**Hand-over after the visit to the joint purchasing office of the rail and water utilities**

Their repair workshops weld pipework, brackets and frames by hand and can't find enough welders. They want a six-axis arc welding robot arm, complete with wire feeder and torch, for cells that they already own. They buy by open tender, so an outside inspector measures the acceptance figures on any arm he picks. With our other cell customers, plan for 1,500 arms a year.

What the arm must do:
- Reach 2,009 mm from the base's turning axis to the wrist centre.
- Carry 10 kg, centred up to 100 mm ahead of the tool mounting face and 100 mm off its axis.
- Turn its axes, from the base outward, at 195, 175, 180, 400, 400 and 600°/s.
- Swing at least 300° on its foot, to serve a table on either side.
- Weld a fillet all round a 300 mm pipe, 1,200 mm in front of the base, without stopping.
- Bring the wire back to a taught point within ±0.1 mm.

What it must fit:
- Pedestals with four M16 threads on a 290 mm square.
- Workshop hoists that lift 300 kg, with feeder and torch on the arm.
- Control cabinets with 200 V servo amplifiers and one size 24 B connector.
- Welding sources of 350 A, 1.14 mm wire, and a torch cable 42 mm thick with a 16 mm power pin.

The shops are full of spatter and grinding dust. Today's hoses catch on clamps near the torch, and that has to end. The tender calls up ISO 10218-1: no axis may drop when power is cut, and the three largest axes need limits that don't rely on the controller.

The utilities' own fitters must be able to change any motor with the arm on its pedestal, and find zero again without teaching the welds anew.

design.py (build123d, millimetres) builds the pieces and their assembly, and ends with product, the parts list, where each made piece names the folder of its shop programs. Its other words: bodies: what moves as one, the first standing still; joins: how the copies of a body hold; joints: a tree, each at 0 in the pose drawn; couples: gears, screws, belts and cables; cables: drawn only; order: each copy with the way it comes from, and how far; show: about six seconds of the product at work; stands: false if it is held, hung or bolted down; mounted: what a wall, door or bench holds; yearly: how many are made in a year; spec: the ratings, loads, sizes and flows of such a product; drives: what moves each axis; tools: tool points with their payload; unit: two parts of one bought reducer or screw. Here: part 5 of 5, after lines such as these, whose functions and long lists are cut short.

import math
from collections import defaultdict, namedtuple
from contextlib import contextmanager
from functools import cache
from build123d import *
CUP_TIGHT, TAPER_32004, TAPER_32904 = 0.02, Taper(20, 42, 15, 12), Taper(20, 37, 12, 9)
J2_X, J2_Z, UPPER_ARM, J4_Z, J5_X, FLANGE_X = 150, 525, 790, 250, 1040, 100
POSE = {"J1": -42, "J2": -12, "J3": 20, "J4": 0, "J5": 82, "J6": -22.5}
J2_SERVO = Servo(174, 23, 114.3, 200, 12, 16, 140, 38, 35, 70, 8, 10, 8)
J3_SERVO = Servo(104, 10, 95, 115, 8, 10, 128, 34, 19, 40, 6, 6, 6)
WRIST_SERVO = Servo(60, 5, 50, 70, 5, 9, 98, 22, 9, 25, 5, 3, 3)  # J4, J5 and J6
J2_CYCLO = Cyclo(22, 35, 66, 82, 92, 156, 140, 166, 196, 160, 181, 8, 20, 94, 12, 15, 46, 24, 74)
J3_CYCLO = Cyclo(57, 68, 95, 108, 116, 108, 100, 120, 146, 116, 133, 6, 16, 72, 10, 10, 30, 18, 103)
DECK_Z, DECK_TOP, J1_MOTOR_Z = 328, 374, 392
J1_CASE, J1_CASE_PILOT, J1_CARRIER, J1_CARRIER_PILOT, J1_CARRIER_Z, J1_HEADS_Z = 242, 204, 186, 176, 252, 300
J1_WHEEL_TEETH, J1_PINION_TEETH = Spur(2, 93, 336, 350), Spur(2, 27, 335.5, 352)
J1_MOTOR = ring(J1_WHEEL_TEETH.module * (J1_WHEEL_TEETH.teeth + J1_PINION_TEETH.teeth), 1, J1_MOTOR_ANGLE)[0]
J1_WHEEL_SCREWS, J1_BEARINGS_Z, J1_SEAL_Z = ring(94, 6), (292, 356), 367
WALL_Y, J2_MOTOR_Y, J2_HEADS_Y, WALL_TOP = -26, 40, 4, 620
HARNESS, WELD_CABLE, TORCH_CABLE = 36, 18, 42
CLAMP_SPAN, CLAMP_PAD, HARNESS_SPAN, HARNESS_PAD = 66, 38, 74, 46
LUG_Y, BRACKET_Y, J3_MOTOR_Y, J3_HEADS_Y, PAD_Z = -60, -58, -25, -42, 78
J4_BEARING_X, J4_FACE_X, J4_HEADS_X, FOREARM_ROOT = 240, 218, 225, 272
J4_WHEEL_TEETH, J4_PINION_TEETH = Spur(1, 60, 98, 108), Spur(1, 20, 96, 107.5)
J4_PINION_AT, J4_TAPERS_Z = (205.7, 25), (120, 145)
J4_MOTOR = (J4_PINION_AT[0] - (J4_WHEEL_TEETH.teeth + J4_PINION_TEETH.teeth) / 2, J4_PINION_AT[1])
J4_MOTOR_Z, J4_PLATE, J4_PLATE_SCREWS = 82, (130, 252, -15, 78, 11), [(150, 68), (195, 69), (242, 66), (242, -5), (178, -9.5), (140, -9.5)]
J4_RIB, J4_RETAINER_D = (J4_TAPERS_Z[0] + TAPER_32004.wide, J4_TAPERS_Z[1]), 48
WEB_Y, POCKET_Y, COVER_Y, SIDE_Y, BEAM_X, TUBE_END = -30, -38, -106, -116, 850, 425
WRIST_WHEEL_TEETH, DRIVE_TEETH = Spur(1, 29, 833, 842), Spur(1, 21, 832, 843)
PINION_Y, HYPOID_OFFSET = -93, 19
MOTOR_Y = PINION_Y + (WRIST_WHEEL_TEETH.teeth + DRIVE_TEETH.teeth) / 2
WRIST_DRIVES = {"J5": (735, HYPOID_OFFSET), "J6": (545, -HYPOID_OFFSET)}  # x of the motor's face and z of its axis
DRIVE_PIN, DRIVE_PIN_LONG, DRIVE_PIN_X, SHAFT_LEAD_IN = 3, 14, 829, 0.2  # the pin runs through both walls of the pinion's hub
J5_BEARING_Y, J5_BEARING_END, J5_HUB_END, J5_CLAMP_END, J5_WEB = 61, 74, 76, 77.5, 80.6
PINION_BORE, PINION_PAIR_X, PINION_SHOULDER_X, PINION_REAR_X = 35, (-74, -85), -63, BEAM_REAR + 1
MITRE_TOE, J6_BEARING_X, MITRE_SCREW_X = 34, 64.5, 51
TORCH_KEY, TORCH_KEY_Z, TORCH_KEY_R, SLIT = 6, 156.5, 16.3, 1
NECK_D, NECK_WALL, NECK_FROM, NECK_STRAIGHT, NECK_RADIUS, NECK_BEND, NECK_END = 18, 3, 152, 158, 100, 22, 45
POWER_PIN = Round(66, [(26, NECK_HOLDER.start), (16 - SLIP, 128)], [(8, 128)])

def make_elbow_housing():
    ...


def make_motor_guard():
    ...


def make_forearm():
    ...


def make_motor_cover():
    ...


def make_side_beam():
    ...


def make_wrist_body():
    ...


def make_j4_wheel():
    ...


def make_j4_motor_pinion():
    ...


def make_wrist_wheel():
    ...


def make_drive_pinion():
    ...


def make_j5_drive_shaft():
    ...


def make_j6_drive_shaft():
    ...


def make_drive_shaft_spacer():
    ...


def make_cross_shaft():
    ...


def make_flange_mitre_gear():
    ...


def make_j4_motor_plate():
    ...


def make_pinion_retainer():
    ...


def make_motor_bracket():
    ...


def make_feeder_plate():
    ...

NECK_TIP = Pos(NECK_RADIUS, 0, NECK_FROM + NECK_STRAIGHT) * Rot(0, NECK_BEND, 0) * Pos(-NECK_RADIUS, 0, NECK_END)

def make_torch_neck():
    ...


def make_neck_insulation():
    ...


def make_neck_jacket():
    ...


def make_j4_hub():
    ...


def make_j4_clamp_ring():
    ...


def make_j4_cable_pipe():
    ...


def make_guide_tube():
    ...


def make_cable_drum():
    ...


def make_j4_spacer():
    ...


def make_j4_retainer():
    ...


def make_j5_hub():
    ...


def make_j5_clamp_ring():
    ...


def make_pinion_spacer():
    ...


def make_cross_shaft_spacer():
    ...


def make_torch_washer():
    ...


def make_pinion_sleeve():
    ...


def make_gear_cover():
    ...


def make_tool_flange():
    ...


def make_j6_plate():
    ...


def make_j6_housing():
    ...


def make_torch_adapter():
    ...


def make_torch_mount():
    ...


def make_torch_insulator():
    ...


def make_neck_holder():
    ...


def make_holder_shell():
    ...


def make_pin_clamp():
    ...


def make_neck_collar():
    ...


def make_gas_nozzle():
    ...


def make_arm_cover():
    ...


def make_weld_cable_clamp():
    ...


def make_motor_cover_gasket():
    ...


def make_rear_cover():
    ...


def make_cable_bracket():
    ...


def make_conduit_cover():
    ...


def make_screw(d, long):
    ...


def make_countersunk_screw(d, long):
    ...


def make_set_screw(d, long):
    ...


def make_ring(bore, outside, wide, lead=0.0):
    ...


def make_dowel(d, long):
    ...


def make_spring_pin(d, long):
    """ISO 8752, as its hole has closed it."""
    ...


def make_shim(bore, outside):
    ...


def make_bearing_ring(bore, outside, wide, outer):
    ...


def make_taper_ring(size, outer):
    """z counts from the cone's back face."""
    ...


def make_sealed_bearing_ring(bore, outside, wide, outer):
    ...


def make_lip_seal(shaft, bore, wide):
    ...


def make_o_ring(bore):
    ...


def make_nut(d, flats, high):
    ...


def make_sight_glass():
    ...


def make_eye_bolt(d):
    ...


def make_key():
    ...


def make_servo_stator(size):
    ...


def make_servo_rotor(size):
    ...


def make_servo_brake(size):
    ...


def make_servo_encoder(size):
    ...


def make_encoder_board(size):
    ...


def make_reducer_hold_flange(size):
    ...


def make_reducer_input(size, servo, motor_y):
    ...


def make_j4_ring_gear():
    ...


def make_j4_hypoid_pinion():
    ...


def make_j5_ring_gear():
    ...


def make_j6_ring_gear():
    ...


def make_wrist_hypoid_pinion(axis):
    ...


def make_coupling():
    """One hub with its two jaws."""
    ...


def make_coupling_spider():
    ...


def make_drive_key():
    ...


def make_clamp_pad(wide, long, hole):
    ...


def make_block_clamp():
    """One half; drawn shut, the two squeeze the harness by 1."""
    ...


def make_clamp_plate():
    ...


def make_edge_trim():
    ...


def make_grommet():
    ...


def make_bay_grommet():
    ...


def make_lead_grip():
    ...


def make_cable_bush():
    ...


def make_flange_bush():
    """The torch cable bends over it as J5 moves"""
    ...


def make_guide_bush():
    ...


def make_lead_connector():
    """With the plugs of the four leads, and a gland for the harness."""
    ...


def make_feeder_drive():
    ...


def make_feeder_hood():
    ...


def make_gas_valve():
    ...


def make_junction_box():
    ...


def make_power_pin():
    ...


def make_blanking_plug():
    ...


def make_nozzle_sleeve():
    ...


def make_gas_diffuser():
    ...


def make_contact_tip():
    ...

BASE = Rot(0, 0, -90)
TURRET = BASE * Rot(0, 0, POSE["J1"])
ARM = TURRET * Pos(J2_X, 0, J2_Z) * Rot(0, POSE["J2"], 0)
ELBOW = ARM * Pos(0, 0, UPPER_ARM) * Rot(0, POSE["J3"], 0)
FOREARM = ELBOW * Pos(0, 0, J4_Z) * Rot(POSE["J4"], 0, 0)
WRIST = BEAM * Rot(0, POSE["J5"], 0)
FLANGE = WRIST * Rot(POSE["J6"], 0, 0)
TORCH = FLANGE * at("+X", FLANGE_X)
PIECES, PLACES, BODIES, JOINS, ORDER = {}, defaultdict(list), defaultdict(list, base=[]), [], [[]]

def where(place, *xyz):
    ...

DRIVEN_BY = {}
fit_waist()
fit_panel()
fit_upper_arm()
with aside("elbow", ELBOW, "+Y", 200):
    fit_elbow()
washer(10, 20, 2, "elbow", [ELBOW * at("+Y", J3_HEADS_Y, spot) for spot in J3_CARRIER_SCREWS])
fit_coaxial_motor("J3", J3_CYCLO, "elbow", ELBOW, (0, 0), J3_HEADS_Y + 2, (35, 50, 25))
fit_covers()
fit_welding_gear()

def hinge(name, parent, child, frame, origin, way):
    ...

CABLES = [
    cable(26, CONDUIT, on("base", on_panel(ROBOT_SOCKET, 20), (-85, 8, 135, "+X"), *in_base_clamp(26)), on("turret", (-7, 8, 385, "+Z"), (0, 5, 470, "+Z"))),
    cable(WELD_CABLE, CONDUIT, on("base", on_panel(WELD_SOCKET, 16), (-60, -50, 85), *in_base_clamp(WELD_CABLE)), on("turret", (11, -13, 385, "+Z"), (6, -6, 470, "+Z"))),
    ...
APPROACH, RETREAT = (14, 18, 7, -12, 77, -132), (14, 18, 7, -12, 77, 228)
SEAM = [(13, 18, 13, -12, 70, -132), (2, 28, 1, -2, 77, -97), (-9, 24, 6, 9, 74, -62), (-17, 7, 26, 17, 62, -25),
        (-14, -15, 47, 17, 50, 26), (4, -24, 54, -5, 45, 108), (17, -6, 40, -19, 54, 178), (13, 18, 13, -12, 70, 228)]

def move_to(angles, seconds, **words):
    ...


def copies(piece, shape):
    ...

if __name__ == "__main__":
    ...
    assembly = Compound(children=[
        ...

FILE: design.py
        *copies("J3 reducer hold flange", make_reducer_hold_flange(J3_CYCLO)),  # J3 reducer hold flange
        *copies("Screw M6x25", make_screw(6, 25)),  # Screw M6x25
        *copies("O-ring 92x2", make_o_ring(92)),  # O-ring 92x2
        *copies("Dowel 12x24", make_dowel(12, 24)),  # Dowel 12x24
        *copies("Dowel 10x20", make_dowel(10, 20)),  # Dowel 10x20
        *copies("Screw M12x45", make_screw(12, 45)),  # Screw M12x45
        *copies("J2 motor stator", make_servo_stator(J2_SERVO)),  # J2 motor stator
        *copies("J2 brake", make_servo_brake(J2_SERVO)),  # J2 brake
        *copies("J2 encoder", make_servo_encoder(J2_SERVO)),  # J2 encoder
        *copies("J2 encoder board", make_encoder_board(J2_SERVO)),  # J2 encoder board
        *copies("J2 motor rotor", make_servo_rotor(J2_SERVO)),  # J2 motor rotor
        *copies("O-ring 115x2", make_o_ring(115)),  # O-ring 115x2
        *copies("J2 input gear", make_reducer_input(J2_CYCLO, J2_SERVO, J2_MOTOR_Y)),  # J2 input gear
        *copies("Screw M8x60", make_screw(8, 60)),  # Screw M8x60
        *copies("Screw M12x35", make_screw(12, 35)),  # Screw M12x35
        *copies("Block clamp", make_block_clamp()),  # Block clamp
        *copies("Clamp plate", make_clamp_plate()),  # Clamp plate
        *copies("Edge trim", make_edge_trim()),  # Edge trim
        *copies("Arm cover", make_arm_cover()),  # Arm cover
        *copies("Clamp pad", make_clamp_pad(CLAMP_PAD, 60, WELD_CABLE - 0.5)),  # Clamp pad
        *copies("Weld cable clamp", make_weld_cable_clamp()),  # Weld cable clamp
        *copies("Elbow housing", make_elbow_housing()),  # Elbow housing
        *copies("J4 bearing inner ring", make_bearing_ring(90, 130, 16, outer=False)),  # J4 bearing inner ring
        *copies("J4 bearing outer ring", make_bearing_ring(90, 130, 16, outer=True)),  # J4 bearing outer ring
        *copies("J4 clamp ring", make_j4_clamp_ring()),  # J4 clamp ring
        *copies("Screw M5x16", make_screw(5, 16)),  # Screw M5x16
        *copies("Lip seal 100x120", make_lip_seal(100, 120, 8)),  # Lip seal 100x120
        *copies("J4 hub", make_j4_hub()),  # J4 hub
        *copies("J4 cable pipe", make_j4_cable_pipe()),  # J4 cable pipe
        *copies("Guide bush", make_guide_bush()),  # Guide bush
        *copies("Guide tube", make_guide_tube()),  # Guide tube
        *copies("Shim 90x100", make_shim(90, 100)),  # Shim 90x100
        *copies("J4 ring gear", make_j4_ring_gear()),  # J4 ring gear
        *copies("Forearm", make_forearm()),  # Forearm
        *copies("Dowel 4x10", make_dowel(4, 10)),  # Dowel 4x10
        *copies("Wrist motor stator", make_servo_stator(WRIST_SERVO)),  # Wrist motor stator
        *copies("Wrist brake", make_servo_brake(WRIST_SERVO)),  # Wrist brake
        *copies("Wrist encoder", make_servo_encoder(WRIST_SERVO)),  # Wrist encoder
        *copies("Wrist encoder board", make_encoder_board(WRIST_SERVO)),  # Wrist encoder board
        *copies("Wrist motor rotor", make_servo_rotor(WRIST_SERVO)),  # Wrist motor rotor
        *copies("Motor bracket", make_motor_bracket()),  # Motor bracket
        *copies("Coupling", make_coupling()),  # Coupling
        *copies("Drive key", make_drive_key()),  # Drive key
        *copies("Coupling spider", make_coupling_spider()),  # Coupling spider
        *copies("Washer 5x10", make_ring(5.5, 10, 2)),  # Washer 5x10
        *copies("Screw M5x20", make_screw(5, 20)),  # Screw M5x20
        *copies("Lip seal 10x19", make_lip_seal(10, 19, 5)),  # Lip seal 10x19
        *copies("J5 drive shaft", make_j5_drive_shaft()),  # J5 drive shaft
        *copies("Drive pinion", make_drive_pinion()),  # Drive pinion
        *copies("Spring pin", make_ring(1.8, DRIVE_PIN, DRIVE_PIN_LONG)),  # Spring pin
        *copies("Bearing 6000 inner ring", make_sealed_bearing_ring(10, 26, 8, outer=False)),  # Bearing 6000 inner ring
        *copies("Bearing 6000 outer ring", make_sealed_bearing_ring(10, 26, 8, outer=True)),  # Bearing 6000 outer ring
        *copies("Drive shaft spacer", make_drive_shaft_spacer()),  # Drive shaft spacer
        *copies("Bearing 6900 inner ring", make_sealed_bearing_ring(10, 22, 6, outer=False)),  # Bearing 6900 inner ring
        *copies("Bearing 6900 outer ring", make_sealed_bearing_ring(10, 22, 6, outer=True)),  # Bearing 6900 outer ring
        *copies("J6 drive shaft", make_j6_drive_shaft()),  # J6 drive shaft
        *copies("Washer 5x15", make_ring(5.5, 15, 2)),  # Washer 5x15
        *copies("Dowel", make_dowel(6, 16)),  # Dowel
        *copies("Side beam", make_side_beam()),  # Side beam
        *copies("Lip seal 57x72", make_lip_seal(57, 72, 5)),  # Lip seal 57x72
        *copies("Lip seal 55x63", make_lip_seal(55, 63, 5)),  # Lip seal 55x63
        *copies("J5 bearing inner ring", make_bearing_ring(50, 80, 13, outer=False)),  # J5 bearing inner ring
        *copies("J5 bearing outer ring", make_bearing_ring(50, 80, 13, outer=True)),  # J5 bearing outer ring
        *copies("J5 clamp ring", make_j5_clamp_ring()),  # J5 clamp ring
        *copies("Countersunk screw M4x12", make_countersunk_screw(4, 12)),  # Countersunk screw M4x12
        *copies("Countersunk screw M4x10", make_countersunk_screw(4, 10)),  # Countersunk screw M4x10
        *copies("Wrist body", make_wrist_body()),  # Wrist body
        *copies("J6 housing", make_j6_housing()),  # J6 housing
        *copies("Lip seal 65x77", make_lip_seal(65, 77, 6)),  # Lip seal 65x77
        *copies("Tool flange", make_tool_flange()),  # Tool flange
        *copies("J6 bearing inner ring", make_bearing_ring(60, 76, 8, outer=False)),  # J6 bearing inner ring
        *copies("J6 bearing outer ring", make_bearing_ring(60, 76, 8, outer=True)),  # J6 bearing outer ring
        *copies("J6 plate", make_j6_plate()),  # J6 plate
        *copies("Flange mitre gear", make_flange_mitre_gear()),  # Flange mitre gear
        *copies("Screw M4x30", make_screw(4, 30)),  # Screw M4x30
        *copies("Flange bush", make_flange_bush()),  # Flange bush
        *copies("Cross shaft", make_cross_shaft()),  # Cross shaft
        *copies("Shim 20x26", make_shim(20, 26)),  # Shim 20x26
        *copies("Bearing 32904 inner ring", make_taper_ring(TAPER_32904, outer=False)),  # Bearing 32904 inner ring
        *copies("Bearing 32904 outer ring", make_taper_ring(TAPER_32904, outer=True)),  # Bearing 32904 outer ring
        *copies("Cross shaft spacer", make_cross_shaft_spacer()),  # Cross shaft spacer
        *copies("J5 hub", make_j5_hub()),  # J5 hub
        *copies("Screw M4x20", make_screw(4, 20)),  # Screw M4x20
        *copies("Shim 50x57", make_shim(50, 57)),  # Shim 50x57
        *copies("Spring pin 3x10", make_spring_pin(3, 10)),  # Spring pin 3x10
        *copies("J5 ring gear", make_j5_ring_gear()),  # J5 ring gear
        *copies("Countersunk screw M3x12", make_countersunk_screw(3, 12)),  # Countersunk screw M3x12
        *copies("J6 ring gear", make_j6_ring_gear()),  # J6 ring gear
        *copies("Washer 6x22", make_ring(6.6, 22, 2)),  # Washer 6x22
        *copies("Shim 28x35", make_shim(28, PINION_BORE)),  # Shim 28x35
        *copies("Screw M4x10", make_screw(4, 10)),  # Screw M4x10
        *copies("J5 hypoid pinion", make_wrist_hypoid_pinion("J5")),  # J5 hypoid pinion
        *copies("Bearing 7202 inner ring", make_bearing_ring(15, 35, 11, outer=False)),  # Bearing 7202 inner ring
        *copies("Bearing 7202 outer ring", make_bearing_ring(15, 35, 11, outer=True)),  # Bearing 7202 outer ring
        *copies("Bearing 6902 inner ring", make_bearing_ring(15, 28, 7, outer=False)),  # Bearing 6902 inner ring
        *copies("Bearing 6902 outer ring", make_bearing_ring(15, 28, 7, outer=True)),  # Bearing 6902 outer ring
        *copies("Pinion spacer", make_pinion_spacer()),  # Pinion spacer
        *copies("Pinion sleeve", make_pinion_sleeve()),  # Pinion sleeve
        *copies("Key", make_key()),  # Key
        *copies("J6 hypoid pinion", make_wrist_hypoid_pinion("J6")),  # J6 hypoid pinion
        *copies("Pinion retainer", make_pinion_retainer()),  # Pinion retainer
        *copies("Wrist wheel", make_wrist_wheel()),  # Wrist wheel
        *copies("Washer 8x16", make_ring(8.4, 16, 1.6)),  # Washer 8x16
        *copies("Washer 6x11", make_ring(6.6, 11, 1.6)),  # Washer 6x11
        *copies("Screw M6x80", make_screw(6, 80)),  # Screw M6x80
        *copies("Bay grommet", make_bay_grommet()),  # Bay grommet
        *copies("Screw M6x65", make_screw(6, 65)),  # Screw M6x65
        *copies("Shim 48x54", make_shim(J4_RETAINER_D, 54)),  # Shim 48x54
        *copies("J4 hypoid pinion", make_j4_hypoid_pinion()),  # J4 hypoid pinion
        *copies("Bearing 32004 inner ring", make_taper_ring(TAPER_32004, outer=False)),  # Bearing 32004 inner ring
        *copies("Bearing 32004 outer ring", make_taper_ring(TAPER_32004, outer=True)),  # Bearing 32004 outer ring
        *copies("J4 spacer", make_j4_spacer()),  # J4 spacer
        *copies("J4 retainer", make_j4_retainer()),  # J4 retainer
        *copies("J4 wheel", make_j4_wheel()),  # J4 wheel
        *copies("Locknut", make_ring(12, 22, 4, 0.5)),  # Locknut
        *copies("Dowel 5x12", make_dowel(5, 12)),  # Dowel 5x12
        *copies("J4 motor plate", make_j4_motor_plate()),  # J4 motor plate
        *copies("O-ring 51x2", make_o_ring(51)),  # O-ring 51x2
        *copies("J4 motor pinion", make_j4_motor_pinion()),  # J4 motor pinion
        *copies("Washer 3x14", make_ring(3.4, 14, 1.5)),  # Washer 3x14
        *copies("Cable drum", make_cable_drum()),  # Cable drum
        *copies("O-ring 157x2", make_o_ring(157)),  # O-ring 157x2
        *copies("Lip seal 65x80", make_lip_seal(65, 80, 8)),  # Lip seal 65x80
        *copies("Lead grip", make_lead_grip()),  # Lead grip
        *copies("Rear cover", make_rear_cover()),  # Rear cover
        *copies("Grommet", make_grommet()),  # Grommet
        *copies("Lead connector", make_lead_connector()),  # Lead connector
        *copies("Cable bush", make_cable_bush()),  # Cable bush
        *copies("Washer 10x20", make_ring(11, 20, 2)),  # Washer 10x20
        *copies("Screw M10x35", make_screw(10, 35)),  # Screw M10x35
        *copies("J3 motor stator", make_servo_stator(J3_SERVO)),  # J3 motor stator
        *copies("J3 brake", make_servo_brake(J3_SERVO)),  # J3 brake
        *copies("J3 encoder", make_servo_encoder(J3_SERVO)),  # J3 encoder
        *copies("J3 encoder board", make_encoder_board(J3_SERVO)),  # J3 encoder board
        *copies("J3 motor rotor", make_servo_rotor(J3_SERVO)),  # J3 motor rotor
        *copies("O-ring 96x2", make_o_ring(96)),  # O-ring 96x2
        *copies("J3 input gear", make_reducer_input(J3_CYCLO, J3_SERVO, J3_MOTOR_Y)),  # J3 input gear
        *copies("Screw M6x50", make_screw(6, 50)),  # Screw M6x50
        *copies("Motor guard", make_motor_guard()),  # Motor guard
        *copies("Screw M5x12", make_screw(5, 12)),  # Screw M5x12
        *copies("Cable bracket", make_cable_bracket()),  # Cable bracket
        *copies("Screw M6x16", make_screw(6, 16)),  # Screw M6x16
        *copies("Eye bolt M8", make_eye_bolt(8)),  # Eye bolt M8
        *copies("Motor cover gasket", make_motor_cover_gasket()),  # Motor cover gasket
        *copies("Motor cover", make_motor_cover()),  # Motor cover
        *copies("Gear cover", make_gear_cover()),  # Gear cover
        *copies("Sight glass", make_sight_glass()),  # Sight glass
        *copies("Conduit cover", make_conduit_cover()),  # Conduit cover
        *copies("Feeder plate", make_feeder_plate()),  # Feeder plate
        *copies("Countersunk screw M8x25", make_countersunk_screw(8, 25)),  # Countersunk screw M8x25
        *copies("Gas valve", make_gas_valve()),  # Gas valve
        *copies("Junction box", make_junction_box()),  # Junction box
        *copies("Screw M4x40", make_screw(4, 40)),  # Screw M4x40
        *copies("Feeder drive", make_feeder_drive()),  # Feeder drive
        *copies("Feeder hood", make_feeder_hood()),  # Feeder hood
        *copies("Torch adapter", make_torch_adapter()),  # Torch adapter
        *copies("Screw M4x16", make_screw(4, 16)),  # Screw M4x16
        *copies("Torch mount", make_torch_mount()),  # Torch mount
        *copies("Torch insulator", make_torch_insulator()),  # Torch insulator
        *copies("Dowel 6x20", make_dowel(TORCH_KEY, 20)),  # Dowel 6x20
        *copies("Dowel 6x10", make_dowel(TORCH_KEY, 10)),  # Dowel 6x10
        *copies("Holder shell", make_holder_shell()),  # Holder shell
        *copies("Neck holder", make_neck_holder()),  # Neck holder
        *copies("O-ring 18x2", make_o_ring(NECK_D)),  # O-ring 18x2
        *copies("Torch washer", make_torch_washer()),  # Torch washer
        *copies("Holder nut", make_nut(24, 36, 12)),  # Holder nut
        *copies("Pin clamp", make_pin_clamp()),  # Pin clamp
        *copies("Power pin", make_power_pin()),  # Power pin
        *copies("Blanking plug", make_blanking_plug()),  # Blanking plug
        *copies("Countersunk screw M5x12", make_countersunk_screw(5, 12)),  # Countersunk screw M5x12
        *copies("Torch neck", make_torch_neck()),  # Torch neck
        *copies("Neck insulation", make_neck_insulation()),  # Neck insulation
        *copies("Neck jacket", make_neck_jacket()),  # Neck jacket
        *copies("Neck collar", make_neck_collar()),  # Neck collar
        *copies("Nozzle sleeve", make_nozzle_sleeve()),  # Nozzle sleeve
        *copies("Gas diffuser", make_gas_diffuser()),  # Gas diffuser
        *copies("Contact tip", make_contact_tip()),  # Contact tip
        *copies("Gas nozzle", make_gas_nozzle()),  # Gas nozzle
        *copies("Set screw M8x10", make_set_screw(8, 10)),  # Set screw M8x10
    ])

product = {
    "name": "Six-axis hollow-wrist arc welding robot, 10 kg, 2,009 mm",
    "yearly": 1500,
    "pieces": PIECES, "bodies": dict(BODIES), "joins": JOINS, "order": ORDER[0],
    "joints": [
        hinge("J1", "base", "turret", BASE, (0, 0, J1_HEADS_Z), "+Z"),
        hinge("J2", "turret", "upper arm", ARM, (0, -J2_CYCLO.flange_from, 0), "+Y"),
        hinge("J3", "upper arm", "elbow", ELBOW, (0, -J3_CYCLO.flange_from, 0), "+Y"),
        hinge("J4", "elbow", "forearm", FOREARM, (J4_BEARING_X + 8, 0, 0), "+X"),
        hinge("J5", "forearm", "wrist", WRIST, (0, -(J5_BEARING_Y + J5_BEARING_END) / 2, 0), "+Y"),
        hinge("J6", "wrist", "flange", FLANGE, (J6_BEARING_X + 4, 0, 0), "+X"),
        hinge("J1 wheel", "turret", "J1 wheel", TURRET, (0, 0, J1_BEARINGS_Z[1]), "+Z"),
        hinge("J1 rotor", "turret", "J1 rotor", TURRET, (*J1_MOTOR, J1_MOTOR_Z), "+Z"),
        hinge("J2 rotor", "turret", "J2 rotor", ARM, (0, J2_MOTOR_Y, 0), "+Y"),
        hinge("J3 rotor", "elbow", "J3 rotor", ELBOW, (0, J3_MOTOR_Y, 0), "+Y"),
        hinge("J4 pinion", "elbow", "J4 pinion", ELBOW, (*J4_PINION_AT, J4_TAPERS_Z[1]), "+Z"),
        hinge("J4 rotor", "elbow", "J4 rotor", ELBOW, (*J4_MOTOR, J4_MOTOR_Z), "+Z"),
        hinge("cross shaft", "wrist", "cross shaft", WRIST, (0, -J5_BEARING_Y, 0), "-Y"),
        *(hinge(f"{axis} {part}", "forearm", f"{axis} {part}", FOREARM, (along or x, y, z), "+X")
          for axis, (x, z) in WRIST_DRIVES.items() for part, along, y in (("pinion", BEAM_X, PINION_Y), ("rotor", 0, MOTOR_Y)))],
    "couples": [
        {"follows": "J1 wheel", "drive": "J1", "ratio": -36.75, "between": ["J1 centre gear-1", "J1 reducer carrier-1"], "unit": True},
        {"follows": "J1 rotor", "drive": "J1 wheel", "ratio": -J1_WHEEL_TEETH.teeth / J1_PINION_TEETH.teeth, "between": ["J1 pinion-1", "J1 wheel-1"]},
        {"follows": "J2 rotor", "drive": "J2", "ratio": -140, "between": ["J2 input gear-1", "J2 reducer case-1"], "unit": True},
        {"follows": "J3 rotor", "drive": "J3", "ratio": 126, "between": ["J3 input gear-1", "J3 reducer carrier-1"], "unit": True},
        {"follows": "J4 pinion", "drive": "J4", "ratio": 20, "between": ["J4 hypoid pinion-1", "J4 ring gear-1"], "unit": True},
        {"follows": "J4 rotor", "drive": "J4 pinion", "ratio": -J4_WHEEL_TEETH.teeth / J4_PINION_TEETH.teeth, "between": ["J4 motor pinion-1", "J4 wheel-1"]},
        {"follows": "J5 pinion", "drive": "J5", "ratio": 46, "between": ["J5 hypoid pinion-1", "J5 ring gear-1"], "unit": True},
        {"follows": "J5 rotor", "drive": "J5 pinion", "ratio": -WRIST_WHEEL_TEETH.teeth / DRIVE_TEETH.teeth, "between": ["Drive pinion-1", "Wrist wheel-1"]},
        {"follows": "cross shaft", "drive": "J6", "ratio": -1, "between": ["Cross shaft-1", "Flange mitre gear-1"]},
        {"follows": "J6 pinion", "drive": "cross shaft", "ratio": 31, "between": ["J6 hypoid pinion-1", "J6 ring gear-1"], "unit": True},  # J5 turns this pair too
        {"follows": "J6 rotor", "drive": "J6 pinion", "ratio": -WRIST_WHEEL_TEETH.teeth / DRIVE_TEETH.teeth, "between": ["Drive pinion-2", "Wrist wheel-2"]}],

    "drives": [{"joint": axis, "by": DRIVEN_BY[axis], "rated": rated, "peak": peak, "speed": speed, "brake": True, **({"with": "J5"} if axis == "J6" else {})}
               for axis, rated, peak, speed in (("J1", 810, 2400, 195), ("J2", 1225, 3060, 175), ("J3", 400, 1030, 180),
                                                ("J4", 55, 160, 400), ("J5", 48, 120, 400), ("J6", 32, 50, 600))],  # the amplifier limits the J5 and J6 peaks
    "tools": [{"on": "Tool flange-1", "at": where(FLANGE, FLANGE_X, 0, 0), "payload_kg": 10}],
    # Rails; all but the last two come from the cabinet through the robot socket and the harness:
    #   motors    200 V three-phase from the six-axis amplifier; peak 30 A J1, 40 A J2, 18 A J3, 8 A each J4 to J6; one lead to each motor's power socket (9 poles of 40 A, 9 of 10 A)
    #   brakes    90 V DC from the amplifier's brake outputs, 0.4 A each at most; two cores of each motor lead (12 poles)
    #   encoders  5 V, 0.3 A each, and a serial pair to the axis card; one screened lead to each red cap (24 poles and screen)
    #   earth     from the socket's frame to its own stud on the panel, by 6 mm2 in the harness to screws on turret, upper arm and elbow,
    #             and by a core of each motor lead to that motor's frame; those of J5 and J6 earth the forearm through their bare brackets
    #   backup    6 V, 2 mA from four C cells through the battery board's fuse and diode into the six encoder leads
    #   welding   350 A from the weld socket to the feeder and on through the torch cable; feeder 40 V 4 A and gas valve 24 V 0.25 A from the base's control socket,
    #             by the control cable to the junction box on the feeder plate, and from there by a lead to each
    # J5 and J6 are reached by four leads that plug in on the rear cover and are wound round the J4 pipe. Stop buttons and gates open two contactors in the cabinet, which cut motors and brakes.
    "cables": CABLES,
    "show": [move_to(APPROACH, 1.2), move_to(SEAM[0], 0.4), *(move_to(angles, 0.5, steady=True) for angles in SEAM[1:]),
             move_to(RETREAT, 0.4), move_to(POSE.values(), 1.2)],
    "stands": False, "mounted": ["Base-1"],
    "spec": {"grams": 250000 + 9000, "volts": 200, "watts": 1000,  # the arm, and an estimate for feeder and torch
             "flows": [{"of": "argon", "bar": 0.3, "in": where(TORCH, 0, 0, POWER_PIN.start + 5), "out": where(TORCH * NECK_TIP, 6, 0, 60), "bore": 2}]},
}
